**Background**

Builders of coating lines need a painting robot arm with a protective cover. It travels on a rail along the wall of a spray booth and paints large panels and bodies that people now spray by hand in solvent mist. The maker supplies paint-shop equipment to these line builders.

**Goals**

- Six axes, 2,650 mm reach to the wrist, 15 kg payload. Design load at the tool flange: 300 N.
- 3,000 mm of travel at 1.5 m/s. Main axes 160°/s; wrist axes 450, 540 and 600°/s.
- Swivel of at least ±140°, to serve both ends of the booth.
- Return to a point within ±0.5 mm at the wrist, approached from the same side.
- No paint or air line may hang outside the arm between its base and the tool flange, where it could drip on the work.
- Ready to paint within 8 minutes of switching on.
- The cover sheds no lint and is changed without tools.

**Constraints**

- 150 a year.
- Solvent vapour, Zone 1; IP54. Nothing on the machine may ignite the booth.
- A runaway along the rail must be stopped at either end without relying on a switch.
- Bolted to the booth floor. The rail, with all that is fixed to it, is at most 4.8 m long. Rail and carriage together are at most 1.2 m deep.
- Total mass at most 1,800 kg, for the booth floor.
- Supply: 200 V, 8 kW, from a control cabinet outside the booth.
- Build cost at most €60,000 without the cabinet.
- The maker has a machine shop, a welding shop and an assembly hall. It buys from foundries, forges, plastics and rubber moulders, sheet-metal shops, gear cutters, electronics assemblers, textile workshops and the usual component catalogues.

The designer's answer:

**What the arm has to hold**

The worst static case is the arm stretched out level. I budget 105 kg for the lower arm with its elbow drive, 75 kg for elbow housing and forearm, and 20 kg for the wrist. With centres of mass assumed at 0.8, 1.75 and 2.65 m, and the payload at 2.77 m, the shoulder carries 9.81 × (105×0.8 + 75×1.75 + 20×2.65 + 15×2.77) = 3,040 Nm. The elbow carries 9.81 × (75×0.45 + 20×1.35 + 15×1.47) = 810 Nm. These two figures settle the drives and forbid weight far out.

**A rail that mist cannot fall into**

A carriage on top of the beam would need a slot along the top of the cover, just where overspray lands. So the ways sit on the beam's vertical face, the carriage hangs in front, and a tread-plate cover, split only between its three bays, closes the top. The rack's teeth point down.

The beam is a 500 × 300 × 8 hollow section in S355, standing upright. Laid flat it would make the machine 1,240 mm deep, over the limit; upright it is 1,040. A 16 mm wall would add about 385 kg and take the 1,460 kg budget past 1,800.

With the arm stretched toward the aisle, the carriage tips with about 5.9 kNm. Over the 195 mm between the ways that is 30 kN, or 15 kN on each of two blocks. Size 45 blocks carry about 100 kN static.

The rail motor gives 10 Nm × 10 / 0.036 m = 2.8 kN, rated 2.5 kN after losses. At 1.5 m/s it turns at 3,980 rpm of its 4,000.

**Stopping a runaway**

The moving budget with payload is 775 kg. At full speed that is 0.5 × 775 × 1.5² = 870 J. The drive may push on with 6 kN over 100 mm, another 600 J, and I estimate 130 J in the rotor. The total of 1,600 J meets a 3,000 J hydraulic shock absorber, M64 with a 100 mm stroke, at each end. At 80% efficiency the force is 1,600 / (0.8 × 0.1) = 20 kN. The end plate's tab, 100 × 25 mm, sees 20,000 × 80 / 10,417 = 154 MPa against a yield of 225.

Travel, overrun, both strokes and the 720 mm back plate need 3,980 mm of the 4,095 mm between the end plates. A back plate twice as long would break the 4.8 m limit. One end keeps 68 mm free beyond the full stroke, because the drag chain's conduits stand out about 63 mm past the back plate.

**Three main axes with a hole through them**

The harness must cross every joint inside the arm, so swivel, shoulder and elbow use hollow cycloidal reducers with 80, 80 and 60 mm bores. The motor stands beside each bore and drives through a spur pair.

That pair comes before the reducer. Its 0.15 mm backlash at 104 mm radius is then divided by 35 and moves the wrist 0.11 mm. After the reducer it would move it 3.8 mm.

| Axis | Motor and ratio | Rated torque | Needed, static |
|---|---|---|---|
| Swivel | 28 Nm, 140:1 | 1,960 Nm (reducer) | acceleration only |
| Shoulder | 28 Nm, 140:1 | 3,136 Nm | 3,040 Nm |
| Elbow | 10 Nm, 144:1 | 980 Nm | 810 Nm |

At 160°/s the motors turn at 3,730 and 3,840 rpm, below 4,000. The swivel could use a smaller motor. To hold the cost, it shares motor, pinion and centre gear with the shoulder.

The elbow motor lies along the arm behind a right-angle gearbox. Standing on its seat it would need 230 mm, where the arm offers 133.

**A wrist that hoses can pass**

A wrist with one right-angle bend would kink the lines or put them outside. I use two oblique shells, with neighbouring axes at 60° and 96 mm between the two bends, round a clear 70 mm bore. Three nested tubes carry the motion through spur and bevel gears.

The wrist motors sit in the elbow housing and drive through three 15 mm shafts. At the wrist end the forearm is only about 200 mm across, and they would not fit: the lowest, 80 mm square and 80 mm off centre, would reach 120 mm out.

A 300 N load centred 200 mm beyond the flange needs at most 99 Nm in roll and 71 Nm in bend. The drives are rated at 150 and 115 Nm.

**Keeping vapour away from ordinary motors**

Seven explosion-proof motors would be heavy and dear. Instead the carriage box, base, turret and arms form one room, flushed with clean air before the motors get power and then held above booth pressure. The carriage box holds 0.538 × 0.540 × 0.291 m = 85 l; I estimate 164 l for the arm. One 150 l/min outlet would need 8.3 minutes for five volumes. Two outlets, one for each branch, need 5.5.

The hatches have flat 6 mm covers and the turret a cast one, each on a 1.5 mm gasket squeezed to 1.3. Carriage seams are welded all round.

**Making 150 a year**

- **Turret, arms, elbow housing and wrist shells** are cored sand castings in A356. Their shapes are hollow and curved, and patterns suit this volume where dies for an arm 1.6 m long would not pay. Walls are 6 to 10 mm, with draft and about 3 mm of machining stock. Iron in the lower arm, elbow housing or forearm would overload the shoulder. The base stands still on the carriage and is cast iron.
- **Rail and carriage** are welded from sawn and laser-cut steel. The seats are milled after welding, which removes the distortion.
- **Gears** are 16MnCr5, hobbed or milled, then case-hardened, with seats and bores ground.
- **Flat covers** are laser-cut aluminium; gaskets are cut from sheet.
- **Bought:** motors, gearboxes, reducers, bearings, profile rails, rack, shock absorbers, purge unit, colour changer and gun.

**Harness and hoses**

Cables and hoses come along the rail in a drag chain. Those for the arm enter the base through a connector plate, those for the rail motor the side of the carriage. Lined clamps are closed with each axis in mid-range, so twist is shared both ways. At the swivel, ±160° over an estimated 765 mm of free length is 209°/m; the cable is rated for 360. Paint and air lines pass the wrist in a liner that keeps them off the gears, and leave through a rubber seal in the flange.

**The protective cover**

Ten panels of lint-free polyester are sewn into three garments: one for the base, one for turret and lower arm, one for the forearm. Hook tape and an elastic cuff hold them, so their fixings need no tool. Plain polyester can spark, so carbon yarn is knitted in. Conductive tabs, glued to metal that is kept free of paint, earth the first two garments; the third is earthed where its cuff grips the bare wrist housing.

**Assembly and service**

The rail is welded and fitted first, then the carriage is hung on its blocks. The eight inner block screws are driven from inside the box, through its 440 × 200 mm hatch. Base and turret go on as one unit, followed by lower arm, elbow housing, wrist motors, forearm and wrist. The harness is pulled through once the gun is on, with the base's plates off again, before the covers of turret and arm close; the fabric goes on last. Grease nipples serve the gear chambers of the three main axes from outside; the wrist housing has a plugged hole instead.

**Check against the brief**

The model that follows lacks the balancer, the garments' openings, the Zone 1 connector, the safe battery circuit, the casing of the paint lines, a conductive drag chain, the limit on the wrist's twist and the damped stops of the main axes. All of them hold up its release.

- **Reach 2,650 mm:** met, 1,300 + 1,350.
- **15 kg payload:** not shown yet, as the sum rests on budgeted masses. The shoulder has only 3% in hand at full stretch, or 2% with the payload's centre 200 mm beyond the flange, because there is no balancer. Weigh the arm first. A balancer must take 1,500 Nm off the shoulder at full stretch, and needs room under the hood; its spring and its anchor points are still to be worked out.
- **300 N at the flange:** missed for steady work, met for short peaks. At full stretch the shoulder then needs 3,460 Nm and the elbow 1,040, above their ratings but below their peaks of 7,840 and 2,450. A balancer would leave the shoulder 1,960. Steady work at 300 N would wear the elbow's reducer sooner, at 6% above its rating; the motor holds it with 1,040 / 144 = 7.2 of its 10 Nm. A larger reducer is needed there, unless the buyer confirms that 300 N comes only in short peaks; that is still to be asked.
- **Travel and rail speed:** met, 3,000 mm at 1.5 m/s, with only 20 rpm in hand at the motor.
- **Main axis speeds:** missed for lifts at full stretch, for want of the balancer. The motors reach 160°/s, to be tested under load, but such a lift at that speed would take 3,040 × 2.79 = 8.5 kW from the shoulder's 5 kW motor. With a balancer it would be (3,040 − 1,500) × 2.79 = 4.3 kW, or 5.4 kW at the motor if the gears lose a fifth. The test must show that the motor bears this for the 0.6 s of a 90° lift. It must show the same of the elbow's 2.5 kW motor, which the balancer doesn't help and which needs 810 × 2.79 / 0.8 = 2.8 kW.
- **Wrist speeds:** met one axis at a time. Missed together: with roll at full speed against bend and tool, the tool motor would need (450 + 540 + 600) / 6 × 70 / 17 × 10 = 10,900 rpm of its 5,000. The controller must slow such moves. Whether the buyer needs them at full speed is an open question; if so, that takes other motors and gears.
- **Swivel:** met at the joint, ±160° against ±140°. Where the arm points back past the rail, the booth wall limits how far it can stretch.
- **±0.5 mm:** to be tested. When the load reverses, play in the bend axis's gears can show at the nozzle as (0.15 / 52.5 + 0.3 / 54) × 346 = 2.9 mm. If that marks the work, these gears must be paired for less play.
- **Lines inside:** met. Their twist in the wrist is a weak spot: one axis turned its full 720° over roughly 0.65 m of hose gives about 1,100°/m, where the cable is rated for 360. Until the hoses are tested, the controller must keep the three axes' turns, added up along the hose, within ±230°, or 230 / 0.65 = 354°/m. That limit isn't in the model yet, which gives each axis ±720°.
- **Ready in 8 minutes:** flushing takes 5.5 by calculation; to be tested.
- **Cover:** changing without tools is missed as yet: the openings that let the garments pass round the joints, and what shuts them, are still to be worked out. Lint is to be tested.
- **Zone 1, IP54:** Zone 1 is missed as yet, IP54 is to be tested. The turret's rim is 16 mm thick; at 14 the drill point would break through at six cover screws, and only thread locker would keep purge air from creeping along the threads. The base's connector lies outside the purge, and the encoders' battery stays live without it, so both need approval of their own: a Zone 1 connector and an intrinsically safe battery circuit. Solvent leaking inside the arm would reach live motors, so the paint lines need an outer hose and the colour changer a tight case, both vented to the booth. Still to be worked out are a connector that carries both the motors' current and the fluids, the battery circuit with its seven encoders, and the outer hose's room in the harness. The cover's path to earth is to be measured. The drag chain is drawn in plain PA6, which can charge up and spark; it must be of a conductive grade.
- **Runaway:** met by calculation on the rail. What the stop does to the arm is to be tested: with the rail drive still pushing, and its rotor counted as 115 kg, the carriage slows at up to (20,000 − 6,000) / (775 + 115) = 15.7 m/s². An arm stretched across the rail then puts 310 kg·m × 15.7 = 4,870 Nm on the swivel, whose drive peaks at 4,900, so under 1% is in hand. With the payload's centre 200 mm beyond the flange it is 313 × 15.7 = 4,910 Nm, and nothing is. Before release, the swivel reducer's emergency-stop rating must be checked against this, or the stroke lengthened. A 75 mm stroke would put 6,300 Nm on it. A runaway of a main axis is missed: the stop sleeves on the three main axes bear a stalled drive or jogging speed, not full speed. Damped stops for full speed must replace them; their size and seats are still to be worked out.
- **Size:** met, 4.43 m long with the shock absorbers, of 4.8, and 1.04 m deep, of 1.2.
- **Bolted to the floor:** drawn, with holes for four M16 anchors in each of three feet. Their pull on the booth's floor is still to be worked out.
- **Mass:** met as drawn, 1,460 kg budgeted. Adding up the pieces gives about 1,590 of the 1,800. That leaves 210 kg for the balancer and the other missing parts, whose mass must be added once they are drawn.
- **200 V, 8 kW:** voltage met; power missed as yet, since the lift above takes 8.5 kW from the shoulder alone. Even with the balancer, shoulder and elbow lifting together at full speed would take 5.4 + 2.8 = 8.2 kW, so the controller must slow such lifts. The peak of all seven drives in a painting cycle must then be worked out and tested.
- **€60,000:** not costed; prices for castings, bought parts and labour must be added up before release. Shared drives, sand castings and ordinary motors serve it.

design.py (build123d, millimetres) builds the pieces and their assembly, and ends with product, the parts list, where each made piece names the folder of its shop programs. Its other words: bodies: what moves as one, the first standing still; joins: how the copies of a body hold; joints: a tree, each at 0 in the pose drawn; stops: copies that meet at the end of a range; couples: gears, screws, belts and cables; cables: drawn only; order: each copy with the way it comes from, and how far; show: about six seconds of the product at work; stands: false if it is held, hung or bolted down; mounted: what a wall, door or bench holds; slings: cloth or cord fast to two bodies; bends: pressed aside as the other moves; yearly: how many are made in a year; spec: the ratings, loads, sizes and flows of such a product; drives: what moves each axis; tools: tool points with their payload. Part 1 of 5:

FILE: design.py
"""Six-axis painting robot on a travel rail, in its fabric suit: right-handed version, reach 2650, payload 15 kg."""

import math
from bisect import bisect
from collections import defaultdict, namedtuple
from contextlib import contextmanager
from functools import cache, partial
from itertools import accumulate

from build123d import *


# ---- Skeleton
DECK = 515  # top of the carriage above the grating
SHOULDER_Z = DECK + 680
LOWER_ARM = 1300  # shoulder to elbow
FOREARM = 1350  # elbow to wrist point
ARM_Y = 195  # shoulder's output face from the swivel axis
OBLIQUE = 60  # between neighbouring wrist axes
WRIST_STEP = 96  # along the bend axis, from the roll axis to the tool axis
SWIVEL_POSE, LEAN, DROP, ROLL_POSE, TOOL_POSE = -48, 8, 53.5, 0, -76.2
STROKE, OVERTRAVEL, PARKED = 3000, 30, 50  # the rail's working travel, the way on from each of its ends to a buffer, and the parked robot's way to the far buffer
TRAVEL = [PARKED - STROKE - 2 * OVERTRAVEL, PARKED]

# ---- Rail: x along it, y up, z out of the beam's face
RAIL_FACE, RAIL_MIDDLE = -420, -1490
BAY, BAYS = 1365, 3  # ways and covers come in bays
RAIL_LENGTH = BAY * BAYS
BEAM_H, BEAM_W, BEAM_WALL, BEAM_R, BEAM_Y = 500, 300, 8, 16, 350  # RHS 500 x 300 x 8
BEAM_TOP = BEAM_Y + BEAM_H // 2
UPPER_WAY, LOWER_WAY = 440, 245
BAR_T, BAR_SEAT, UPPER_BAR, LOWER_BAR = 20, 18, (-80, 40), (-40, 40)  # edges from the way's middle
GUIDE_W, GUIDE_H, GUIDE_PITCH = 45, 38, 105  # size 45 profile rail, ISO 12090
BLOCK_L, BLOCK_W, BLOCK_H, BLOCK_HOLES, BLOCK_AT = 139, 86, 70, 60, 280
RACK_W, RACK_TOP, RACK_LINE, RACK_SCREWS, RACK_PITCH = 29, 394, 368, 383, 195
END_T, BUFFER_AT = 25, (100, 342)  # the end plates bear a run into the buffers at full speed
BUFFER_D, BUFFER_BODY, BUFFER_ROD, BUFFER_STROKE, BUFFER_NUT = 64, 191, 135, 100, (75, 10)  # a shock absorber M64 x 2; its locknuts' flats and height
CORNER_R = 1  # on the square corners of thick plates
END_PLATE = ((-310, 90, CORNER_R), (10, 90, CORNER_R), (10, 292, 10), (150, 292, CORNER_R), (150, 392, CORNER_R), (10, 392, 10), (10, 645),
             (124, 645, CORNER_R), (124, 712), (-138, 989), (-310, 989, CORNER_R))  # z, y
FOOT_BACK, FOOT_FRONT, FOOT_W, FOOT_T, WEB_T = -320, 250, 200, 20, 15
FOOT_WEB = ((-300, 20), (220, 20), (220, 35), (75, 150), (0, 150), (0, 100), (-300, 100))
RIB_T, RIB_PITCH, RIB_SCREWS = 12, 800, (-280, -165)  # two ribs carry each cover
COVER_RIB = ((-284, 600), (-246, 600), (-246, 700), (-277, 830), (-277, 930, 8), (-96, 930), (-96, 934), (-144, 982.5), (-292, 982.5), (-299, 975), (-299, 615))  # z, y
CHAIN_Z, CHAIN_W, CHAIN_H, CHAIN_R, CHAIN_START, CHAIN_LOOP, CHAIN_EAR = -180, 120, 56, 130, -300, 1425, 75
TOW_Y = -240  # so far in that the conduits clear the end plate at a buffer's full stroke
TREAD_PITCH, TREAD_L, TREAD_W, TREAD_H = 48, 26, 5, 1.5

# ---- Carriage
CARRIAGE_FRONT, CARRIAGE_W, CARRIAGE_BOTTOM = 300, 560, 190
THICK_PLATE, PLATE_T, SIDE_T = 25, 24, 10  # back plate and deck: as rolled, and at their milled seats
BACK_W, BACK_Y = 720, (160, 545)
BACK_REAR = RAIL_FACE + BAR_SEAT + BLOCK_H
BACK_FRONT = BACK_REAR + PLATE_T
CONDUIT_AT, CONDUIT_D, OILER_AT, PANEL_SCREW, CLIP_AT = (-130, 430), 40, (-140, 280), (283, 370), (80, 290)
DECK_WAY = (120, 340, 45)  # joins the carriage's box to the purged base
DRIVE_HATCH_X, DRIVE_WINDOW = 240, (440, 200, 20)  # the box's sealed hatch, behind the front panel
GREASE_TUBE, GLAND_D, FINE_PITCH = 6, 12, 1.5

# ---- Bought drives
Reducer = namedtuple("Reducer", "name flange body out height lip bore tube case_pcd case_n case_m out_pcd out_n out_m ratio kg")
SWIVEL_RV = Reducer("hollow cycloidal reducer 200C, 35:1, 1960 Nm", 368, 304, 260, 105, 30, 80, 90, 340, 12, 12, 200, 8, 16, 35, 55)
SHOULDER_RV = Reducer("hollow cycloidal reducer 320C, 35:1, 3136 Nm", 440, 372, 320, 110, 30, 80, 90, 410, 16, 12, 250, 12, 16, 35, 79)
ELBOW_RV = Reducer("hollow cycloidal reducer 100C, 36:1, 980 Nm", 250, 200, 170, 75, 23, 60, 68, 230, 12, 10, 130, 8, 12, 36, 19.5)
OUT_PILOT, CASE_PILOT, PILOT_PLAY = 4, 6, 0.06  # depths of the pilots; they are sold h7, for bores H7
Servo = namedtuple("Servo", "name square pilot pcd m flange stator brake encoder shaft reach plug kg")
BIG_SERVO = Servo("AC servo motor 200 V 5 kW, 28 Nm, up to 4000 rpm, with 24 V brake and absolute encoder", 155, 130, 165, 10, 14, 185, 50, 40, 28, 46, 23, 24)
MID_SERVO = Servo("AC servo motor 200 V 2.5 kW, 10 Nm, up to 4000 rpm, with 24 V brake and absolute encoder", 130, 110, 145, 8, 12, 150, 45, 35, 22, 35, 23, 12.5)
SMALL_SERVO = Servo("AC servo motor 200 V 1 kW, 3.2 Nm, up to 5000 rpm, with 24 V brake and absolute encoder", 80, 70, 90, 6, 8, 110, 40, 30, 19, 30, 17, 3.7)
Gearbox = namedtuple("Gearbox", "name body length pilot pcd m shaft reach servo ratio kg")
RAIL_BOX = Gearbox("planetary gearbox size 115, 10:1, 150 Nm", 115, 130, 110, 145, 8, 32, 91, MID_SERVO, 10, 7.5)
ELBOW_BOX = Gearbox("right-angle bevel gearbox size 90, 1:1, 60 Nm", 84, 110, 70, 104, 6, 19, 39, MID_SERVO, 1, 4.8)
WRIST_BOX = Gearbox("planetary gearbox size 80, 10:1, 38 Nm", 80, 100, 50, 66, 6, 15, 48, SMALL_SERVO, 10, 2.1)
ANGLE_RISE, ANGLE_REACH = 63, 75  # where the right-angle gearbox takes its motor

# ---- Gears that the maker cuts, 20 degrees
Stage = namedtuple("Stage", "module wheel pinion width seat hub pcd")
MAIN_STAGE = Stage(2, 104, 26, 22, 50, 132, 114)  # seat: the motor's face from the reducer's; hub and pcd: the reducer's input sleeve
ELBOW_STAGE = Stage(1.5, 96, 24, 18, 42, 106, 88)
RACK_MODULE, RACK_TEETH = 3, 24
WRIST_MODULE, ROLL_TEETH, TUBE_TEETH, WRIST_PINION = 1.5, 90, 70, 17
BEVEL_MODULE, BIG_BEVEL, SMALL_BEVEL, BEVEL_ROOT = 2.5, (46, 9), (36, 8), 1.25
BACKLASH, BEVEL_BACKLASH = 0.15, 0.3  # of a pair; it outlasts what hardening moves the flanks

# ---- Stops of the three main axes, clips of the harness
Post = namedtuple("Post", "d length screw sunk")
MAIN_POST, ELBOW_POST, DAMPER_T = Post(32, 50, 12, 20), Post(26, 36, 10, 16), 3
Clip = namedtuple("Clip", "bore height")
TURRET_CLIP, ARM_CLIP, RUN_CLIP, GUIDE_RING, ELBOW_CLIP = Clip(72, 83), Clip(72, 55), Clip(48, 46), Clip(54, 37), Clip(48, 66)
STUD_L = 10  # of the M8 studs on the clips
LOOP_R = 60  # of the harness's slack loop under the swivel axis

# ---- Base
BASE_FOOT, BASE_FOOT_T, BASE_FLAT, BASE_SIDE, BASE_H = 240, 30, 218, 115, 275
BASE_SEAT, BASE_WEB, BASE_TUB, BASE_WALL = 190, 25, 196, 18
BASE_BOLT = (205, 165)
PORT_Z, PORT_FACE, PORT_PLATE, PORT_WINDOW, PORT_SCREWS = 96, 214, (208, 112), (160, 68), (188, 80)

# ---- Turret
SWIVEL_MOTOR, SHOULDER_MOTOR = 42, 25  # bearings of the two motors about their axes
NECK_R, NECK_LOW, BARREL_R, TURRET_WALL, SLANT, SLANT_Y, OPENING = 232, 198, 240, 10, 30, 93, (220, 245)
DOME = ((4, -222, 222, -248, 248, 2), (50, -221, 192, -226, 222, 2), (100, -220, 124, -178, 176, 2), (140, -216, 56, -132, 130, 2), (172, -204, -6, -98, 84, 2), (194, -180, -52, -70, 40, 2))
DOME_FLANGE, DOME_WALL = 10, 6

# ---- Lower arm: x from shoulder to elbow, z outward from the shoulder's output face
ARM_PARTING, ARM_WALL = 45, 9
ARM_ROWS = ((60, -150, 150, 6, 124, 4), (260, -132, 132, 2, 122, 4), (520, -110, 110, -4, 114, 4), (720, -114, 114, -22, 102, 4), (900, -128, 128, -54, 90, 4), (1150, -130, 130, -54, 88, 4), (1290, -122, 122, -52, 74, 4))
ARM_HUB, ARM_FLANGE, SHOULDER_LAND, SHOULDER_WINDOW = 174, 25, 140, 284
ELBOW_HUB, ELBOW_FACE, ELBOW_LAND = 143, -155, 95
HATCH_X, HATCH_WINDOW = 1110, (520, 168, 48)
HOLD_SPOTS, HOLD_BOSS, HOLD_T = ((455, 100, 55), (800, 108, 40), (1200, 116, 40)), 22, 13  # faces of the harness's bosses inside the side wall, their diameter, and the wall there
LAND, GASKET, SQUEEZED, COVER_T = 24, 1.5, 1.3, 6
LAND_T, LAND_WALL, LAND_BOSS = 8, 9, 14  # a cored land: its lip, the wall that carries it, and the boss round each screw

# ---- Elbow housing: x along the forearm, y down, z away from the lower arm
ELBOW_Z, ELBOW_R, ELBOW_FLANGE, ELBOW_SIDE, ELBOW_WINDOW, ELBOW_WALL = -ELBOW_FACE - ARM_Y, 134, 20, 100, 160, 8
ELBOW_ROWS = ((40, -112, 116, -34, 88, 3), (110, -112, 126, -36, 94, 3), (142, -112, 131, -42, 102, 3), (180, -112, 134, -92, 112, 3), (225, -112, 135, -116, 118, 3), (290, -114, 135, -120, 120, 3),
              (400, -119, 135, -121, 121, 2.6), (480, -121, 134, -121, 121, 2))
PLATE_X, MOTOR_PLATE_T, EGG, JOINT_PCD, JOINT_FLANGE = 490, 15, (124, 104, 34), 224, 16  # egg: radius, and radius and offset of its lobe

# ---- Forearm: x along it, z up
FOREARM_ROWS = ((512, -99, 99, -103, 99, 2), (600, -96, 96, -103, 96, 2), (820, -90, 90, -100, 90, 2), (990, -88, 88, -99, 84, 2), (1070, -90, 90, -101, 86, 2), (1140, -98, 98, -102, 98, 2))
FOREARM_WALL, BAY_X, BAY_LAND, BAY_WINDOW = 6, 740, 101, (230, 72, 20)
SHAFT_D, SLEEVE_D, SLEEVE_L = 15, 26, 52

# ---- Wrist: z is the distance from the point where two of its axes meet
BORE = 70
BALL, SECOND_BALL, SHELL_R, COLLAR_R, NOSE_R = 76, 65, 74, 63, 58
RACE, RACE_W = 42, 8  # where the slim crossed-roller bearings start, and their section
SMALL_RACE, BIG_RACE, ROLL_RACE = 80, 110, 130  # their bores
ROLL_AT, ROLL_GEAR, BEND_GEAR, TOOL_GEAR = 70, (78, 98), (101, 115), (118, 132)
HOUSING_R, HOUSING_END, HOUSING_PCD, GUIDE_T = 100, 196, 184, 4
FLANGE_D, FLANGE_Z, TOOL_PCD, TOOL_PILOT, SPIGOT = 105, 72, 90, 76, 4
BEVEL_END, BEVEL_PINS, TUBE_PINS, SLEEVE_SCREWS, HUB_SCREWS = 63, 59.5, 137, 55, 64.5

# ---- Gun: z along the tool axis from the flange, x toward the gun
FUNNEL_H, FUNNEL_TOP, FUNNEL_BORE, FUNNEL_FLAT = 60, 78, 50, -36
GUN_BAR, GUN_BAR_Z = (50, 20), (17, 280)
GUN_Z, GUN_TILT, GUN_STAND, GUN_BODY = 254, 15, 44, (48, 84)
GUN_LINES = ((6, (10, 0)), (8, (0, 0)), (6, (-3, 10)), (6, (-3, -10)), (5, (-9, 0)))  # diameter and place of paint, atomising, fan and trigger air, and the earth wire
LINER_D, HOSE_SEAL_T = 28, 6

# ---- Suit. Rows: x, y0, y1, height, height of the widest line, fullness toward y0 and y1. Folds: middle, reach, way across them, pitch, height.
Cut = namedtuple("Cut", "rows folds along around ceiling", defaults=(999,))
CLOTH = 2
TAB, LONG_TAB = 14, 26.5  # loops of webbing with hook tape
SKIRT_BACK, SLEEVE_SEAM, HOOD_SEAM, CAP_END, CUFF = -200, -132, -127, 170, 1232
# Skirt: x up, y toward the near end of the booth, z from its open back toward the aisle
SKIRT = Cut(((635, -246, 246, 436, 160, 2.7, 2.7), (700, -245, 245, 436, 160, 2.7, 2.7), (800, -242, 242, 436, 170, 2.5, 2.5), (870, -239, 239, 437, 185, 2.2, 2.2), (905, -237, 237, 436, 190, 2.1, 2.1)),
            (((860, 240, 200), 260, (0.1, 0.2, 1), 52, 9), ((860, -240, 200), 260, (0.1, 0.2, 1), 56, 9), ((850, 0, 435), 240, (0.1, 1, 0), 58, 9), ((750, 240, 260), 105, (1, 0, -0.5), 60, 5)), 20, 120)
# Hood and gusset: x up, y forward, z from the lower arm's sleeve to the arm's left
HOOD_TOP = (1442, -150, 222, 186, 0, 2.5, 2.3)
HOOD = Cut(((908, -244, 244, 375, 100, 3, 2.4), (980, -254, 250, 392, 70, 4.5, 2.8), (1080, -266, 254, 418, 30, 4.6, 3.1), (1190, -274, 258, 424, 0, 4.8, 3.2), (1255, -270, 254, 420, 0, 5, 2.7),
            (1315, -252, 246, 400, 0, 5.5, 2), (1365, -222, 234, 340, 0, 5, 2), (1405, -186, 226, 236, 0, 3.2, 2.2), HOOD_TOP),
           (((1170, 255, 160), 260, (1, 0, -0.22), 50, 9), ((990, 245, 130), 190, (1, 0, -0.1), 66, 6), ((1170, -60, 420), 260, (1, 0.2, 0), 70, 6), ((1150, -270, 130), 220, (1, 0, 0.2), 62, 7)), 64, 90)
GUSSET = Cut(((*HOOD_TOP[:3], HOOD_TOP[3] + 3, *HOOD_TOP[4:]), (1550, -100, 222, 156, 0, 2.2, 2.2), (1670, -68, 228, 124, 0, 2.2, 2.2), (1910, -16, 256, 58, 0, 2.2, 2.2), (2060, 22, 276, 26, 0, 2.2, 2.2),
              (2112, 66, 254, 20, 0, 2.2, 2.2), (2123, 92, 234, 11, 0, 2.1, 2.1), (2126, 110, 220, 0, 0, 2, 2)), (((1640, 200, 90), 300, (-0.17, 0.6, -0.8), 62, 7), ((1640, -60, 90), 280, (0, 0.7, 0.7), 66, 6)), 36, 64)
# Sleeve of the lower arm: x from shoulder to elbow, y backward, z outward
SLEEVE = Cut(((-266, -30, 40, 0, 0, 2, 2), (-258, -76, 86, 80, 0, 2.2, 2.2), (-196, -176, 204, 198, 0, 2.8, 3), (-120, -230, 275, 222, 0, 4.2, 3.8), (0, -256, 306, 223, 0, 4.8, 4.2),
              (110, -240, 292, 223, 0, 4.6, 4.4), (200, -200, 235, 218, 0, 4.4, 4.6), (270, -172, 172, 208, 0, 5, 5), (450, -152, 166, 200, 0, 5, 5.5), (700, -146, 156, 188, 0, 5, 5.5),
              (950, -150, 158, 178, 0, 5.2, 5.2), (1150, -156, 162, 177, 0, 5, 5), (1300, -162, 162, 177, 0, 4.8, 4.8), (1385, -136, 136, 176, 0, 4.6, 4.6), (1432, -92, 92, 158, 0, 3.4, 3.4),
              (1451, -54, 54, 112, 0, 2.6, 2.6), (1458, -26, 26, 0, 0, 2, 2)),
             (((1060, -120, 165), 170, (1, 0.25, 0), 52, 8), ((1330, -120, 130), 190, (1, 0.8, 0), 56, 6), ((420, -140, 160), 300, (0.55, 0.5, 1), 70, 6), ((-30, -255, 75), 170, (1, 0, 0.25), 54, 8),
              ((750, 150, 115), 330, (0.3, 0, 1), 74, 5)), 170, 56)
# Cap of the elbow: x along the forearm, y downward, z from the lower arm's sleeve to the arm's left
CAP = Cut(((-162, -28, 28, 0, 0, 2, 2), (-153, -56, 56, 125, 0, 2.4, 2.4), (-134, -88, 88, 216, 0, 3, 3), (-100, -122, 122, 243, 0, 4, 4), (0, -156, 156, 246, 0, 4.6, 4.6), (80, -154, 156, 248, 40, 4, 4),
           (145, -148, 152, 253, 108, 2.8, 2.8), (CAP_END, -148, 152, 253, 108, 2.8, 2.8)), (((50, -150, 70), 170, (1, 0, 0.5), 58, 6), ((55, 150, 100), 100, (1, 0, 0.8), 54, 6)), 56, 80)
# Halves of the forearm's sleeve: x along the forearm; x, top, bottom, half width, fullness
FOREARM_GIRTH = ((CAP_END, 148, 152, 126, 2.8), (300, 142, 152, 126, 2.8), (480, 138, 152, 127, 2.6), (600, 132, 138, 120, 2.3), (880, 123, 119, 106, 2.2), (1100, 106, 110, 103, 2),
                 (1180, 105, 106, 104, 2), (CUFF - 18, 100, 100, 100, 2), (CUFF + 18, 100, 100, 100, 2), (1266, 100.5, 100.5, 100.5, 2), (1285, 94, 94, 94, 2), (1304, 84, 84, 84, 2))
NEAR_HALF = Cut(tuple((x, -low, top, half, 0, n, n) for x, top, low, half, n in FOREARM_GIRTH),
                (((450, 120, 80), 300, (0.05, 0.75, -1), 50, 9), ((860, 70, 80), 260, (0.13, 0.9, -1), 64, 8), ((650, -70, 100), 330, (0.15, 1, 0.3), 66, 7)), 110, 56, 126)
FAR_HALF = Cut(tuple((x, -top, low, half, 0, n, n) for x, top, low, half, n in FOREARM_GIRTH), (((520, -130, 60), 320, (0.05, 0.6, 1), 54, 8), ((720, 10, 120), 360, (0.1, 1, 0), 66, 7)), 110, 56)

# ---- Boards
BOARD_T, BOARD_LIFT, STANDOFF_STUD = 1.6, 10, 5
BATTERY_BOARD, VALVE_BOARD = (120, 56), (100, 70)
CELL_AT, CELL_RIVETS = (22, -4), ((-23.24, 6), (23.24, -6))  # Keystone 2460 holder for an AA cell

# ---- Standard parts
HEAD = {3: 5.5, 4: 7, 5: 8.5, 6: 10, 8: 13, 10: 16, 12: 18, 16: 24, 20: 30}  # ISO 4762
PITCH = {3: 0.5, 4: 0.7, 5: 0.8, 6: 1, 8: 1.25, 10: 1.5, 12: 1.75, 16: 2, 20: 2.5}
TAP_DRILL = {3: 2.5, 4: 3.3, 5: 4.2, 6: 5, 8: 6.8, 10: 8.5, 12: 10.2, 16: 14, 20: 17.5}
CLEARANCE = {3: 3.4, 4: 4.5, 5: 5.5, 6: 6.6, 8: 9, 10: 11, 12: 13.5, 16: 17.5, 20: 22}  # ISO 273 medium
COUNTERBORE = {3: 6.5, 4: 8, 5: 10, 6: 11, 8: 15, 10: 18, 12: 20, 16: 26, 20: 33}
KEY = {15: (5, 5, 3), 19: (6, 6, 3.5), 22: (6, 6, 3.5), 28: (8, 7, 4), 32: (10, 8, 5)}  # DIN 6885 by shaft: width, height, depth in the shaft
DOWEL_SLOT = (8, 6.05, 2.5)  # length, width and corner radius, for an ISO 2338 dowel of 6
STOCK, DRAFT = 3, 1.05  # on sand castings
EDGE_BREAK = 0.3  # on cut edges that a hand meets


# ======== Sketches and features that many pieces share

HERE, FLIP = Location(), Rot(180, 0, 0)
ON_END = Rot(0, 0, 90) * Rot(90, 0, 0)  # z along x, x along y, y along z


def sin(degrees):
    return math.sin(math.radians(degrees))


def cos(degrees):
    return math.cos(math.radians(degrees))


def tan(degrees):
    return math.tan(math.radians(degrees))


def lift(z):
    return Pos(0, 0, z)


def spin(degrees):
    return Rot(0, 0, degrees)


def polar(radius, degrees):
    return radius * cos(degrees), radius * sin(degrees)


def circle(pcd, count, start=0):
    return [polar(pcd / 2, start + 360 * k / count) for k in range(count)]


def row(pitch, count, y=0):
    return [((k - (count - 1) / 2) * pitch, y) for k in range(count)]


def corners(width, height):
    return [(x * width / 2, y * height / 2) for x, y in ((1, 1), (-1, 1), (-1, -1), (1, -1))]


def radial(radius, z, count, start=0):
    """Places round a tube, each with its z pointing outward."""
    return [spin(start + 360 * k / count) * Pos(radius, 0, z) * Rot(0, 90, 0) for k in range(count)]


def eased(profile, size=0.5):
    """A turned profile (r, z) with a lead-in chamfer on each square outside edge."""
    turn = sum(a[0] * b[1] - a[1] * b[0] for a, b in zip(profile, [*profile[1:], profile[0]]))
    out = []
    for before, point, after in zip([profile[-1], *profile], profile, [*profile[1:], profile[0]]):
        u, v = Vector(before) - Vector(point), Vector(after) - Vector(point)
        square = abs(u.dot(v)) < 1e-6 and abs(u.X * u.Y) < 1e-6
        if square and point[0] and v.cross(u).Z * turn > 0 and min(u.length, v.length) >= 3 * size:
            out += [(point[0] + w.X * size, point[1] + w.Y * size) for w in (u.normalized(), v.normalized())]
        else:
            out.append(point)
    return tuple(out)


def ring(inside, outside, low, high):
    return (inside / 2, low), (outside / 2, low), (outside / 2, high), (inside / 2, high)


def outline(points):
    """A sketch through points (x, y); a third number rounds that corner."""
    with BuildSketch() as sketch:
        Polygon(*(p[:2] for p in points), align=None)
        for x, y, radius in (p for p in points if len(p) > 2):
            fillet(sketch.vertices().sort_by_distance((x, y, 0))[0], radius)
    return sketch.sketch


def half(profile, at=HERE):
    """The sketch that is revolved for a turned profile."""
    return outline(profile).face().moved(at * Rot(90, 0, 0))


def turn(profile, at=HERE, mode=Mode.ADD):
    """Revolves a profile (r, z) about the z axis of a place."""
    revolve(half(profile, at), Axis(at), mode=mode)


def raise_(sketch, low, high, at=HERE, mode=Mode.ADD, taper=0):
    """Extrudes a flat sketch from one height of a place to another."""
    extrude(sketch.moved(at * lift(low)), high - low, dir=Plane(at).z_dir, taper=taper, mode=mode)


def oblong(width, height, radius=0, grow=0):
    with BuildSketch() as sketch:
        if radius + grow:
            RectangleRounded(width + 2 * grow, height + 2 * grow, radius + grow)
        else:
            Rectangle(width, height)
    return sketch.sketch


def disc(d, spots=((0, 0),)):
    with BuildSketch() as sketch:
        with Locations(*spots):
            Circle(d / 2)
    return sketch.sketch


Holes = namedtuple("Holes", "kind at d depth through seat above lead core pitch", defaults=(True, None, 0, 0, 0, 0))  # above: stock on the face; core: the cast hole; pitch: of a fine thread


def on(face, spots):
    return tuple(face * (spot if isinstance(spot, Location) else Pos(*spot)) for spot in spots)


def drilled(face, spots, d, depth, through=True, above=0):
    return Holes("drilled", on(face, spots), d, depth, through, above=above)


def clear(face, spots, screw, depth, sunk=0, above=0):
    """Clearance holes for a screw; sunk is the depth of a counterbore for its head."""
    return Holes("drilled", on(face, spots), CLEARANCE[screw], depth, seat=sunk and (COUNTERBORE[screw], sunk), above=above)


def countersunk(face, spots, screw, depth):
    """For ISO 10642 heads, which lie 0.2 under the face."""
    return Holes("sunk", on(face, spots), CLEARANCE[screw], depth, seat=(2.24 * screw + 0.4, 0))


def tapped(face, spots, screw, depth, through=False):
    return Holes("tapped", on(face, spots), screw, depth, through)


def gland_tap(face, spot, depth):
    return tapped(face, [spot], GLAND_D, depth, True)._replace(pitch=FINE_PITCH)


def reamed(face, spots, d, depth, through=False):
    return Holes("reamed", on(face, spots), d, depth, through)


def bored(face, d, depth, spots=((0, 0),), through=False, lead=1, above=0, core=0):
    """A pilot or a seat, H7, with its lead-in."""
    return Holes("bored", on(face, spots), d, depth, through, above=above, lead=lead, core=core)


def pocket(face, d, depth, spots=((0, 0),), through=False, above=0, core=0):
    """d is a diameter, or the width, height and corner radius of an oblong."""
    return Holes("pocket", on(face, spots), d, depth, through, above=above, core=core)


def located(face, spots, depth, through=False):
    """For two dowels that stand in another piece: a reamed hole takes the first, and a slot that points at it takes the second."""
    (x, y), (u, v) = spots
    return reamed(face, [(x, y)], 6, depth, through), pocket(face, DOWEL_SLOT, depth, [Pos(u, v) * spin(math.degrees(math.atan2(y - v, x - u)))], through)


def faced(face, d, above=STOCK + 1, spots=((0, 0),), core=0):
    """Takes a casting's stock off a round or oblong face."""
    return Holes("faced", on(face, spots), d, 0, False, above=above, core=core)


def spot_faced(face, spots, d, above=STOCK + 2):
    return Holes("spot", on(face, spots), d, 0, False, above=above)


def tap_depth(holes):
    return holes.depth + 3 * PITCH[holes.d]


def cut(*patterns):
    """Cuts patterns of holes and faces out of the piece that is being built."""
    for holes in patterns:
        low = -holes.depth - (0.4 if holes.through else 0)
        if isinstance(holes.d, tuple):
            tool = Solid.extrude(oblong(*holes.d).face().moved(lift(low)), (0, 0, holes.above - low))
        else:
            r = holes.d / 2
            if holes.kind == "sunk":
                mouth = [(holes.seat[0] / 2 + 0.2, 0.2), (r, r - holes.seat[0] / 2)]
            elif holes.seat:
                mouth = [(holes.seat[0] / 2, holes.above), (holes.seat[0] / 2, -holes.seat[1]), (r, -holes.seat[1])]
            elif holes.lead:
                mouth = [(r, holes.above), (r, 0)] * bool(holes.above) + [(r + holes.lead, 0), (r, -holes.lead)]
            else:
                mouth = [(r, holes.above or 0.2)]
            floor = [(r, low)]
            if holes.kind == "tapped" and not holes.through:
                floor += [(TAP_DRILL[holes.d] / 2, low), (TAP_DRILL[holes.d] / 2, -tap_depth(holes))]
            if holes.kind == "reamed" and not holes.through:
                floor += [(r - 0.125, low), (r - 0.125, low - 1)]
            tool = Solid.revolve(half([(0, mouth[0][1]), *mouth, *floor, (0, floor[-1][1])]), 360, Axis.Z)
        add([tool.moved(at) for at in holes.at], mode=Mode.SUBTRACT)


def keyway(shaft, low, high, at=HERE):
    """A hub's keyway along +x."""
    width, height, depth = KEY[shaft]
    top = shaft / 2 + height - depth + 0.3
    raise_(oblong(top, width), low, high, at * Pos(top / 2, 0), Mode.SUBTRACT)


def key_at(shaft, z):
    """Where a key lies on the +x side of a shaft: x along the shaft, z outward from the floor of its seat."""
    return Pos(shaft / 2 - KEY[shaft][2], 0, z) * Rot(0, 90, 0)


def slot(length, width):
    with BuildSketch() as sketch:
        SlotOverall(length, width)
    return sketch.sketch


def keyseat(shaft, z, length):
    raise_(slot(length, KEY[shaft][0]), 0, KEY[shaft][1], key_at(shaft, z), Mode.SUBTRACT)


@cache
def tooth_gaps(module, teeth):
    """The gaps of an involute spur gear with a tooth on +x."""
    pitch = module * teeth / 2
    base, root, tip = pitch * cos(20), pitch - 1.25 * module, pitch + 1.25 * module
    involute = lambda r: math.tan(a := math.acos(min(base / r, 1))) - a
    flank = lambda r, side: polar(r, side * math.degrees((math.pi * module + BACKLASH) / (4 * pitch) - involute(pitch) + involute(r)))
    start = max(base, root)
    with BuildSketch() as gaps:
        with BuildLine():
            for side in (1, -1):
                ThreePointArc(flank(start, side), flank((start + tip) / 2, side), flank(tip, side))
                if root < start:
                    Line(flank(root, side), flank(start, side))
            Line(flank(root, 1), flank(root, -1))
            Line(flank(tip, 1), flank(tip, -1))
        make_face()
    return Sketch([gaps.face().moved(spin((k + 0.5) * 360 / teeth)) for k in range(teeth)])


def hob(module, teeth, low, high):
    raise_(tooth_gaps(module, teeth), low, high, mode=Mode.SUBTRACT)


def tip_d(module, teeth):
    return module * (teeth + 2)


def meshing(wheel, pinion, bearing, turned=0):
    """The angle at which a pinion at that bearing meshes with a wheel that is turned so far."""
    return bearing + 180 + 180 / pinion + (bearing - turned) * wheel / pinion


CONE = 90 - OBLIQUE / 2  # pitch cone of the bevel gears


def on_cone(distance, height):
    """(r, z) of a point so far from the apex and so high above the pitch cone."""
    return distance * sin(CONE) + height * cos(CONE), distance * cos(CONE) - height * sin(CONE)


def cone_ends(bevel):
    heel = BEVEL_MODULE * bevel[0] / 2 / sin(CONE)
    return heel - bevel[1], heel


def bevel_head(bevel, bore, back):
    """The profile of a bevel gear's blank, from its bore over the teeth to the radius behind them."""
    toe, heel = cone_ends(bevel)
    addendum = 0.8 * BEVEL_MODULE
    down_to = lambda distance, r: on_cone(distance, (r - distance * sin(CONE)) / cos(CONE))
    points = down_to(toe, bore), on_cone(toe, addendum * toe / heel), on_cone(heel, addendum), down_to(heel, back)
    return tuple((round(r, 3), round(z, 3)) for r, z in points)


def half_gap(bevel, distance):
    return (math.pi * distance * sin(CONE) / bevel[0] + BEVEL_BACKLASH / 2) / 2


def flank_arc(bevel):
    """The flank has the involute's curvature at the middle of the face: its radius, and its slope in radians where it leaves the root."""
    middle = sum(cone_ends(bevel)) / 2
    radius = middle * tan(CONE) * sin(20)
    return radius, math.acos((half_gap(bevel, middle) + radius * cos(20)) / (radius + BEVEL_ROOT))


def on_flank(bevel, run, off=0):
    """A point so far up the flank and so far off it, from the middle of the round root."""
    radius, start = flank_arc(bevel)
    slope = start + run / radius
    return (radius + BEVEL_ROOT) * math.cos(start) - (radius + off) * math.cos(slope), (radius + off) * math.sin(slope) - (radius + BEVEL_ROOT) * math.sin(start)


def bevel_groove(bevel):
    """The place of the gap on +x: z runs outward along the middle of its round root, y points out of the gap."""
    (radius, start), ends = flank_arc(bevel), []
    for distance in cone_ends(bevel):
        slope = math.acos(((radius + BEVEL_ROOT) * math.cos(start) - half_gap(bevel, distance)) / radius)
        r, z = on_cone(distance, -on_flank(bevel, radius * (slope - start))[1])
        ends.append(Vector(r, 0, z))
    return Location(Plane(ends[0], x_dir=(0, -1, 0), z_dir=ends[1] - ends[0]))


def cut_bevel(bevel):
    right = [on_flank(bevel, run) for run in (0, 3, 6)]
    left = [(-x, y) for x, y in right]
    with BuildSketch() as gap:
        with BuildLine():
            ThreePointArc(left[0], (0, -BEVEL_ROOT), right[0])
            ThreePointArc(*right)
            Line(right[-1], left[-1])
            ThreePointArc(*left[::-1])
        make_face()
    groove = Solid.extrude(gap.face().moved(lift(-2)), (0, 0, bevel[1] + 7)).moved(bevel_groove(bevel))
    add([groove.moved(spin(360 * k / bevel[0])) for k in range(bevel[0])], mode=Mode.SUBTRACT)


Folded = namedtuple("Folded", "line thickness radius length")  # line: the middle of the sheet, in x and y; length along z


def folded(sheet):
    """The section of a bent sheet."""
    points = [Vector(p) for p in sheet.line]
    ways = [(b - a).normalized() for a, b in zip(points, points[1:])]
    sides = []
    for side in (1, -1):
        lefts = [Vector(-w.Y, w.X) * side for w in (ways[0], *ways, ways[-1])]
        edge = [p + (a + b) * (sheet.thickness / 2 / (1 + a.dot(b))) for p, a, b in zip(points, lefts, lefts[1:])]
        sides.append((edge, [sheet.radius + sheet.thickness * (a.cross(b).Z * side < 0) for a, b in zip(ways, ways[1:])]))
    with BuildSketch() as sketch:
        with BuildLine():
            for edge, radii in sides:
                FilletPolyline(*edge, radius=radii)
            for end in (0, -1):
                Line(sides[0][0][end], sides[1][0][end])
        make_face()
    return sketch.sketch


Plate = namedtuple("Plate", "shape thickness holes window low", defaults=((), None, 0))


def flat(plate):
    """A plate that lies on z = low: its outline, a window and its holes."""
    with BuildPart() as part:
        raise_(plate.shape, 0, plate.thickness, lift(plate.low))
        if plate.window:
            raise_(plate.window, 0, plate.thickness, lift(plate.low), Mode.SUBTRACT)
        cut(*plate.holes)
    return part.part


def turned(profile, *patterns):
    """A turned piece about z, with its holes."""
    with BuildPart() as part:
        turn(profile)
        cut(*patterns)
    return part.part


def smooth(rows, count):
    """Rows at even steps, on curves that pass through the given ones and never overshoot them."""
    steps = [math.hypot(b[0] - a[0], max(abs(v - u) for u, v in zip(a[1:5], b[1:5]))) for a, b in zip(rows, rows[1:])]
    rates = [[(v - u) / h for u, v in zip(a, b)] for a, b, h in zip(rows, rows[1:], steps)]
    slopes = [rates[0], *([2 * p * q / (p + q) if p * q > 0 else 0 for p, q in zip(a, b)] for a, b in zip(rates, rates[1:])), rates[-1]]
    out = []
    for i in range(count):
        s, k = i * sum(steps) / (count - 1), 0
        while k < len(steps) - 1 and s > steps[k]:
            s, k = s - steps[k], k + 1
        t, h = s / steps[k], steps[k]
        out.append([(1 + 2 * t) * (1 - t) ** 2 * a + t * (1 - t) ** 2 * h * p + t * t * (3 - 2 * t) * b + t * t * (t - 1) * h * q
                    for a, b, p, q in zip(rows[k], rows[k + 1], slopes[k], slopes[k + 1])])
    return out


def spaced(line, count):
    """count + 1 points at even steps along a fine polyline."""
    run = [0, *accumulate(math.dist(a, b) for a, b in zip(line, line[1:]))]
    spots = [(min(bisect(run, s := run[-1] * k / count), len(line) - 1) - 1, s) for k in range(count + 1)]
    return [Vector(*(a + (b - a) * (s - run[i]) / (run[i + 1] - run[i]) for a, b in zip(line[i], line[i + 1]))) for i, s in spots]


def section(x, y0, y1, z0, z1, fullness, parting):
    """A casting's outline across x: widest at the parting, from which both halves lean in by the draft."""
    y, wide, edges = (y0 + y1) / 2, (y1 - y0) / 2, []
    for high in (z1 - parting, z0 - parting):
        lean = tan(1.5 * DRAFT) * abs(high)
        turns = [(cos(k / 2), sin(k / 2)) for k in range(361)]
        unit = [(c / (r := (abs(c) ** fullness + abs(s) ** fullness) ** (1 / fullness)), s / r) for c, s in turns]
        points = spaced([(x, y + (wide - lean * s) * c, parting + high * s) for c, s in unit], 12)
        ways = [Vector(0, -lean, way * high).normalized() * (points[1] - points[0]).length for way in (1, -1)]
        edges.append(Edge.make_spline(points, ways, parameters=list(range(13)), scale=False))
    return Wire(edges)


def hull(rows, parting=0, wall=0):
    """A smooth body along x through rows (x, y0, y1, z0, z1, fullness); with a wall, the room inside it."""
    rows = smooth(rows, 24)
    near = [(rows[max(k - 1, 0)], rows[min(k + 1, len(rows) - 1)]) for k in range(len(rows))]
    rows = [(r[0], *(r[i] + wall * min(math.hypot(1, (b[i] - a[i]) / (b[0] - a[0])), 2) * (1 if i % 2 else -1) for i in range(1, 5)), r[5]) for r, (a, b) in zip(rows, near)]
    return Solid.make_loft([section(*r, parting) for r in rows])


def roof(face, reach, pull=(0, 1, 0), stock=STOCK - 1):
    """All beyond the stock on a face that stands upright in the mould: it falls from the parting by the draft. pull is given on the face."""
    ridge = stock + reach * tan(DRAFT)
    shape = outline([(-2 * reach, ridge - 2 * reach * tan(DRAFT)), (0, ridge), (2 * reach, ridge - 2 * reach * tan(DRAFT)), (2 * reach, 600), (-2 * reach, 600)])
    plane = Plane((0, 0, 0), x_dir=pull, z_dir=Vector(pull).cross(Vector(0, 0, 1)))
    return Solid.extrude(shape.face().moved(Location(plane) * lift(-700)), plane.z_dir * 1400).moved(face)


def machined(casting, *patterns):
    with BuildPart() as part:
        add(casting)
        cut(*patterns)
    return part.part


def cored(outside, core):
    """The rough casting that is poured between a mould and its core."""
    with BuildPart() as part:
        add(outside)
        add(core, mode=Mode.SUBTRACT)
    return part.part

# ======== Rail

RAIL = Pos(RAIL_FACE, RAIL_MIDDLE, 0) * ON_END
ACROSS = Rot(0, -90, 0)  # a plate across the rail: x out of the beam's face, y up, z back along the rail
BAY_MIDDLES = [x for x, _ in row(BAY, BAYS)]
APRON_SCREWS, APRON_SCREW_Y = row(500, 2), 180
APRON_MIDDLES = [x for x, _ in row(BAY / 2, 2 * BAYS)]
CHAIN_EARS = [(0, CHAIN_EAR), (0, -CHAIN_EAR)]
TERMINAL_X, TERMINAL_SCREWS = CHAIN_START - 290, row(220, 2)
BEAM_AT = Pos(0, BEAM_Y, -BEAM_W / 2)
BEAM_ROOF = Pos(0, BEAM_H / 2, CHAIN_Z + BEAM_W / 2) * Rot(-90, 0, 0)
BEAM_EARTH = tapped(BEAM_ROOF, [Pos(TERMINAL_X - 160, 0) * spin(180)], 6, BEAM_WALL, True)
BEAM_HOLES = (BEAM_EARTH, tapped(lift(BEAM_W / 2), [(bay + x, APRON_SCREW_Y - BEAM_Y) for bay in APRON_MIDDLES for x, _ in APRON_SCREWS], 6, BEAM_WALL, True),
              tapped(BEAM_ROOF * Pos(CHAIN_START, 0), CHAIN_EARS, 6, BEAM_WALL, True), tapped(BEAM_ROOF * Pos(TERMINAL_X, 0), TERMINAL_SCREWS, 6, BEAM_WALL, True))


def make_beam():
    with BuildPart() as part:
        with BuildSketch(Plane.YZ):
            RectangleRounded(BEAM_H, BEAM_W, BEAM_R)
            RectangleRounded(BEAM_H - 2 * BEAM_WALL, BEAM_W - 2 * BEAM_WALL, BEAM_R - BEAM_WALL, mode=Mode.SUBTRACT)
        extrude(amount=RAIL_LENGTH / 2, both=True)
        cut(*BEAM_HOLES)
    return part.part


GUIDE_SEAT = (-GUIDE_W / 2, GUIDE_W / 2 + 1)  # the lower flank is the datum
RACK_SEAT = (UPPER_BAR[0], RACK_TOP - UPPER_WAY)
GUIDE_TAPS = tapped(lift(BAR_SEAT), row(GUIDE_PITCH, BAY // GUIDE_PITCH), 12, BAR_SEAT, True)
RACK_TAPS = tapped(lift(BAR_SEAT), row(RACK_PITCH, BAY // RACK_PITCH, RACK_SCREWS - UPPER_WAY), 8, BAR_SEAT, True)
WayBar = namedtuple("WayBar", "edges seats holes")
UPPER_WAY_BAR, LOWER_WAY_BAR = WayBar(UPPER_BAR, (GUIDE_SEAT, RACK_SEAT), (GUIDE_TAPS, RACK_TAPS)), WayBar(LOWER_BAR, (GUIDE_SEAT,), (GUIDE_TAPS,))


def way_bar(bar):
    with BuildPart() as part:
        raise_(oblong(BAY, bar.edges[1] - bar.edges[0]), 0, BAR_T, Pos(0, sum(bar.edges) / 2))
        for low, high in bar.seats:
            raise_(oblong(BAY, high - low), BAR_SEAT, BAR_T, Pos(0, (low + high) / 2), Mode.SUBTRACT)
        cut(*bar.holes)
    return part.part


def make_upper_way_bar():
    return way_bar(UPPER_WAY_BAR)


def make_lower_way_bar():
    return way_bar(LOWER_WAY_BAR)


END = Plate(outline(END_PLATE), END_T, (drilled(lift(END_T), [BUFFER_AT], BUFFER_D + 0.5, END_T),))
ANCHORS = [(x, y) for x in (FOOT_BACK + 50, FOOT_FRONT - 40) for y in (-FOOT_W / 2 + 35, FOOT_W / 2 - 35)]  # M16 floor anchors
FOOT = Plate(oblong(FOOT_FRONT - FOOT_BACK, FOOT_W, 10).moved(Pos((FOOT_FRONT + FOOT_BACK) / 2, 0)), FOOT_T, (drilled(lift(FOOT_T), ANCHORS, 22, FOOT_T),))
WEB = Plate(outline(FOOT_WEB), WEB_T)


def make_end_plate():
    return flat(END)


def make_foot():
    return flat(FOOT)


def make_foot_web():
    return flat(WEB)


RAIL_COVER = Folded(((-BEAM_W - 1.5, 552), (-BEAM_W - 1.5, 984), (-140, 984), (118.5, 710), (118.5, 650)), 3, 4, BAY - 2)
RIB_TOP = Pos(0, RAIL_COVER.line[1][1] - RAIL_COVER.thickness / 2, 0) * Rot(-90, 0, 0)
RAIL_COVER_HOLES = clear(RIB_TOP * lift(RAIL_COVER.thickness), [(x, along) for x in RIB_SCREWS for along, _ in row(RIB_PITCH, 2)], 6, RAIL_COVER.thickness)
RIB = Plate(outline(COVER_RIB), RIB_T, (tapped(lift(RIB_T / 2) * RIB_TOP, [(x, 0) for x in RIB_SCREWS], 6, 11),))
APRON = Folded(((1, 198), (1, 160), (58, 142), (58, 24)), 2, 2, BAY / 2 - 20)
APRON_HOLES = clear(Pos(APRON.thickness, APRON_SCREW_Y, 0) * Rot(0, 90, 0), APRON_SCREWS, 6, APRON.thickness)


def bent(sheet, *patterns, in_reach=True):
    """A bent sheet with its holes; where a hand can reach it, its cut edges are broken."""
    with BuildPart() as part:
        raise_(folded(sheet), -sheet.length / 2, sheet.length / 2)
        if in_reach:
            rim = [*part.faces().filter_by(Plane.XY), *(part.faces().sort_by_distance(sheet.line[end])[0] for end in (0, -1))]
            chamfer([edge for edge in part.edges() if sum(edge in face.edges() for face in rim) == 1], EDGE_BREAK)
        cut(*patterns)
    return part.part


def treads():
    """Places of the raised bars, on the cover's outer face: crosswise on its top and its slope, upright on its lip."""
    places = []
    for a, b, rows in zip(RAIL_COVER.line[1:], RAIL_COVER.line[2:], (2, 7, 1)):
        way = (Vector(b) - Vector(a)).normalized()
        face = Location(Plane((Vector(a) + Vector(b)) / 2, x_dir=way, z_dir=(-way.Y, way.X, 0))) * lift(RAIL_COVER.thickness / 2)
        places += [face * Pos(u + 6 * (rows == 1), v) * spin(45 * (rows > 1) * (-1) ** (i + j)) for i, (u, _) in enumerate(row(TREAD_PITCH, rows)) for j, (v, _) in enumerate(row(TREAD_PITCH, BAY // TREAD_PITCH))]
    return places


def make_rail_cover():
    with BuildPart() as bar:
        raise_(oblong(TREAD_L, TREAD_W, 2, TREAD_H), 0, TREAD_H, taper=45)
    with BuildPart() as part:
        add(bent(RAIL_COVER, RAIL_COVER_HOLES))
        add([bar.solid().moved(at) for at in treads()])
        add([bar.solid().moved(at * lift(-RAIL_COVER.thickness)) for at in treads()], mode=Mode.SUBTRACT)
    return part.part


def make_cover_rib():
    return flat(RIB)


def make_apron():
    return bent(APRON, APRON_HOLES)


GUIDE_HOLES = clear(lift(GUIDE_H), row(GUIDE_PITCH, RAIL_LENGTH // GUIDE_PITCH), 12, GUIDE_H, 17)


def guide_section(play=0):
    right = [(GUIDE_W / 2 + play, -play), (GUIDE_W / 2 + play, 14), (17 + play, 19.5), (17 + play, 24.5), (GUIDE_W / 2 + play, 30), (GUIDE_W / 2 + play, GUIDE_H + play)]
    return outline([*right, *((-y, z) for y, z in right[::-1])])


def make_profile_rail():
    with BuildPart() as part:
        raise_(guide_section(), -RAIL_LENGTH / 2, RAIL_LENGTH / 2, ON_END)
        cut(GUIDE_HOLES)
    return part.part


BLOCK_TAPS = tapped(lift(BLOCK_H), corners(BLOCK_HOLES, BLOCK_HOLES), 12, 19)


def make_guide_block():
    with BuildPart() as part:
        raise_(oblong(97, BLOCK_W), 9.5, BLOCK_H)
        raise_(oblong(BLOCK_L, BLOCK_W - 4, 4), 9.5, BLOCK_H - 4)  # end caps with their wipers
        raise_(guide_section(0.05), -BLOCK_L, BLOCK_L, ON_END, Mode.SUBTRACT)
        cut(BLOCK_TAPS)
    return part.part


RACK_HOLES = clear(lift(RACK_W), row(RACK_PITCH, RAIL_LENGTH // RACK_PITCH, RACK_SCREWS - RACK_LINE), 8, RACK_W, 9)
TOOTH_STEP = math.pi * RACK_MODULE


def make_rack():
    """Teeth down, one of them in the middle; y = 0 is the pitch line."""
    last, thick = int(RAIL_LENGTH / 2 / TOOTH_STEP - 0.5), TOOTH_STEP / 4 - BACKLASH / 2
    tooth = [(side * (thick + y * tan(20)), y) for side in (-1, 1) for y in (1.25 * RACK_MODULE, -RACK_MODULE)[::-side]]
    teeth = [(k * TOOTH_STEP + x, y) for k in range(-last, last + 1) for x, y in tooth]
    ends = [(RAIL_LENGTH / 2, 1.25 * RACK_MODULE), (RAIL_LENGTH / 2, RACK_TOP - RACK_LINE)]
    with BuildPart() as part:
        raise_(outline([*teeth, *ends, *((-x, y) for x, y in ends[::-1])]), 0, RACK_W)
        cut(RACK_HOLES)
    return part.part


CHAIN_END = TOW_Y - RAIL_MIDDLE
CHAIN_FLOOR = 4
CHAIN_HOLES = [clear(Pos(x, y + CHAIN_FLOOR, 0) * Rot(-90, 0, 0), CHAIN_EARS, 6, CHAIN_FLOOR) for x, y in ((CHAIN_START, 0), (CHAIN_END, 2 * CHAIN_R))]


def make_drag_chain():
    """y = 0 is the beam's top. Two cheeks, the crossbars of its links, and the fixed bracket with its two ears."""
    middle, link, last = CHAIN_R + CHAIN_H / 2, 90, CHAIN_END + 90
    with BuildPart() as part:
        with BuildSketch(*(Plane.XY.offset(z) for z in (-CHAIN_W / 2, CHAIN_W / 2 - 8))):
            with Locations((CHAIN_LOOP, middle)):
                Circle(middle)
                Circle(middle - CHAIN_H, mode=Mode.SUBTRACT)
                Rectangle(middle, 2 * middle, align=(Align.MAX, Align.CENTER), mode=Mode.SUBTRACT)
            for end, y in ((CHAIN_START - 30, 0), (last, 2 * CHAIN_R)):
                with Locations((end, y)):
                    Rectangle(CHAIN_LOOP - end, CHAIN_H, align=Align.MIN)
        extrude(amount=8)
        bars = [Pos(x, run + y) for end, run in ((CHAIN_START, 0), (last, 2 * CHAIN_R)) for x in range(end + link, CHAIN_LOOP - 10, link) for y in (3, CHAIN_H - 3)]
        bars += [Pos(CHAIN_LOOP, middle) * spin(-angle) * Pos(0, r) for angle in (10, 50, 90, 130, 170) for r in (middle - 3.5, middle - CHAIN_H + 3.5)]
        with Locations(*bars):
            Box(18, 4, CHAIN_W - 8)
        with Locations((CHAIN_START, CHAIN_FLOOR / 2)):
            Box(60, CHAIN_FLOOR, 2 * CHAIN_EAR + 24)
        cut(CHAIN_HOLES[0])
    return part.part


def make_chain_bracket():
    """The chain's moving end, on the tow arm."""
    with BuildPart() as part:
        with Locations((CHAIN_END, 2 * CHAIN_R + CHAIN_FLOOR / 2)):
            Box(60, CHAIN_FLOOR, 2 * CHAIN_EAR + 24)
        with Locations(*((CHAIN_END + 40, 2 * CHAIN_R + CHAIN_H / 2, side * (CHAIN_W / 2 - 10.2)) for side in (1, -1))):
            Box(140, CHAIN_H, 4)
        cut(CHAIN_HOLES[1])
    return part.part


TERMINAL_HOLES = clear(lift(4), TERMINAL_SCREWS, 6, 4)


def make_terminal_box():
    with BuildPart() as part:
        raise_(oblong(244, 30, 6), 0, 4)
        raise_(oblong(190, 130, 10), 0, 80)
        raise_(oblong(196, 136, 13), 80, 96)
        cut(TERMINAL_HOLES)
    return part.part


def make_rail_buffer():
    """z = 0 is the front of the threaded body."""
    return turned(eased([(0, -BUFFER_BODY), (BUFFER_D / 2, -BUFFER_BODY), (BUFFER_D / 2, 0), (7, 0), (7, BUFFER_STROKE + 4), (17.5, BUFFER_STROKE + 4), (17.5, BUFFER_ROD), (0, BUFFER_ROD)], 1))


def locknut(d, flats, height):
    return flat(Plate(outline(circle(flats / cos(30), 6)), height, (), disc(d)))


# ======== Carriage

BACK = Pos(BACK_REAR, 0, 0) * ON_END
PINION_Y = RACK_LINE - RACK_MODULE * RACK_TEETH / 2
BLOCKS = [(x, y) for y in (UPPER_WAY, LOWER_WAY) for x in (-BLOCK_AT, BLOCK_AT)]
RAIL_DRIVE = Pos(0, PINION_Y, PLATE_T)

BLOCK_BOLTS = clear(lift(PLATE_T), [(x + u, y + v) for x, y in BLOCKS for u, v in corners(BLOCK_HOLES, BLOCK_HOLES)], 12, THICK_PLATE)
SEAT_DEEP, RAIL_PILOT = THICK_PLATE - PLATE_T, bored(RAIL_DRIVE, RAIL_BOX.pilot, THICK_PLATE, through=True)
BLOCK_SEATS = pocket(lift(-SEAT_DEEP) * FLIP, (110, 100, 10), SEAT_DEEP, [(x, -y) for x, y in BLOCKS])
TOW_SCREWS, GREASE_HOLE = row(64, 2), (-100, 310)
TOW_TAPS = tapped(Pos(TOW_Y, BACK_Y[1], PLATE_T / 2) * Rot(-90, 0, 0), TOW_SCREWS, 8, 18)
BACK_PLATE = Plate(oblong(BACK_W, BACK_Y[1] - BACK_Y[0], 6).moved(Pos(0, sum(BACK_Y) / 2)), THICK_PLATE,
                   (BLOCK_SEATS, BLOCK_BOLTS, RAIL_PILOT, tapped(RAIL_DRIVE, circle(RAIL_BOX.pcd, 4), RAIL_BOX.m, THICK_PLATE, True), TOW_TAPS, gland_tap(lift(PLATE_T), GREASE_HOLE, THICK_PLATE)), low=-SEAT_DEEP)
BASE_BOLTS = [spot for size in (BASE_BOLT, BASE_BOLT[::-1]) for spot in corners(2 * size[0], 2 * size[1])]
BASE_DOWELS = [(BASE_BOLT[0], BASE_BOLT[0]), (-BASE_BOLT[0], -BASE_BOLT[0])]
BOX_MIDDLE, BOX_DEPTH = (BACK_FRONT + CARRIAGE_FRONT) / 2, CARRIAGE_FRONT - BACK_FRONT
DECK_SEAT, LIFTING_EYES = faced(lift(PLATE_T) * spin(90), (CARRIAGE_W + 100, 2 * BASE_FOOT + 10, 42), SEAT_DEEP), corners(2 * BASE_FOOT + 66, 440)
BASE_CLIP_AT, BASE_CLIP_SCREWS = Pos(0, -2 * LOOP_R), row(DECK_WAY[0] + 36, 2)
EYE_TAPS, BASE_CLIP_TAPS = tapped(lift(THICK_PLATE), LIFTING_EYES, 16, THICK_PLATE, True), tapped(lift(PLATE_T) * BASE_CLIP_AT, BASE_CLIP_SCREWS, 6, 12)
DECK_PLATE = Plate(oblong(BOX_DEPTH, CARRIAGE_W, CORNER_R).moved(Pos(BOX_MIDDLE, 0)), THICK_PLATE,
                   (DECK_SEAT, tapped(lift(PLATE_T), BASE_BOLTS, 20, PLATE_T, True), reamed(lift(PLATE_T), BASE_DOWELS, 12, PLATE_T, True), EYE_TAPS, BASE_CLIP_TAPS), oblong(*DECK_WAY))
SIDE_H = DECK - PLATE_T - CARRIAGE_BOTTOM
OILER_SCREWS = row(124, 2)
SIDE_PLATE = Plate(oblong(BOX_DEPTH, SIDE_H).moved(Pos(BOX_MIDDLE, CARRIAGE_BOTTOM + SIDE_H / 2)), SIDE_T,
                   (drilled(lift(SIDE_T), [CONDUIT_AT], CONDUIT_D + 0.5, SIDE_T), clear(lift(SIDE_T), [PANEL_SCREW, CLIP_AT], 6, SIDE_T), tapped(Pos(*OILER_AT, SIDE_T), OILER_SCREWS, 6, SIDE_T, True),
                    gland_tap(lift(SIDE_T), OILER_AT, SIDE_T)))
INSIDE_W = CARRIAGE_W - 2 * SIDE_T
FLOOR_PLATE = Plate(oblong(BOX_DEPTH, INSIDE_W).moved(Pos(BOX_MIDDLE, 0)), SIDE_T)
PANEL = Folded([(CARRIAGE_FRONT - back, side * (INSIDE_W / 2 - 1.5)) for back, side in ((45, -1), (1.5, -1), (1.5, 1), (45, 1))], 3, 3, SIDE_H - SIDE_T - 1)
PANEL_Z = CARRIAGE_BOTTOM + (SIDE_H + SIDE_T) / 2
CLINCH_HOLE = 8.7  # for a self-clinching nut M6
PANEL_HOLES = drilled(Pos(PANEL_SCREW[0], 0, PANEL_SCREW[1] - PANEL_Z), [Pos(0, side * INSIDE_W / 2, 0) * Rot(-90 * side, 0, 0) for side in (-1, 1)], CLINCH_HOLE, PANEL.thickness)
CHAIN_X, TOW_TOP = RAIL_FACE + CHAIN_Z, BEAM_TOP + 2 * CHAIN_R
TOW_ARM = Folded(((BACK_FRONT + 2, BACK_Y[1] + 3), (BACK_REAR - 24, BACK_Y[1] + 3), (CHAIN_X + 112, TOW_TOP - 3), (CHAIN_X - 92, TOW_TOP - 3)), 6, 7, 100)
TOW_HOLES = (clear(Pos(BACK_REAR + PLATE_T / 2, BACK_Y[1] + TOW_ARM.thickness, 0) * Rot(-90, 0, 0) * spin(90), TOW_SCREWS, 8, TOW_ARM.thickness),
             tapped(Pos(CHAIN_X, TOW_TOP, 0) * Rot(-90, 0, 0) * spin(90), CHAIN_EARS, 6, TOW_ARM.thickness, True))


def make_back_plate():
    return flat(BACK_PLATE)


def make_deck_plate():
    return flat(DECK_PLATE)


def make_side_plate():
    return flat(SIDE_PLATE)


def make_floor_plate():
    with BuildPart() as part:
        add(flat(FLOOR_PLATE))
        chamfer(part.edges().filter_by(Plane.XY), EDGE_BREAK)
    return part.part


def make_front_panel():
    return bent(PANEL, PANEL_HOLES)


def make_tow_arm():
    return bent(TOW_ARM, *TOW_HOLES, in_reach=False)


OILER_HOLES = clear(lift(4), OILER_SCREWS, 6, 4)


def make_lubricator():
    """z = 0 is the carriage's side, y is up; the grease tube leaves the back of its bracket."""
    with BuildPart() as part:
        raise_(oblong(144, 50, 8), 0, 4)
        turn([(0, -52), (38, -52), (50, -40), (50, 22), (42, 30), (14, 30), (14, 46), (9, 46), (9, 56), (0, 56)], Pos(0, 0, 52) * Rot(-90, 0, 0))
        cut(OILER_HOLES)
    return part.part


ELBOW_RISE, ELBOW_RUN, CONDUIT_THREAD = 30, 40, 18


def make_conduit_elbow():
    """An M40 fitting that turns the conduit along x."""
    with BuildPart() as part:
        turn([(0, -CONDUIT_THREAD), (CONDUIT_D / 2, -CONDUIT_THREAD), (CONDUIT_D / 2, 0), (26, 0), (26, 6), (21, 6), (21, ELBOW_RISE + 14), (14, ELBOW_RISE + 22), (0, ELBOW_RISE + 22)])
        raise_(disc(40), 0, ELBOW_RUN, lift(ELBOW_RISE) * Rot(0, -90, 0))
    return part.part


def make_blanking_plug():
    return turned([(0, -CONDUIT_THREAD), (CONDUIT_D / 2, -CONDUIT_THREAD), (CONDUIT_D / 2, 0), (23, 0), (22, 3), (0, 3)])


def make_conduit_locknut():
    return locknut(CONDUIT_D, 50, 6)


GLAND_THREAD = 8
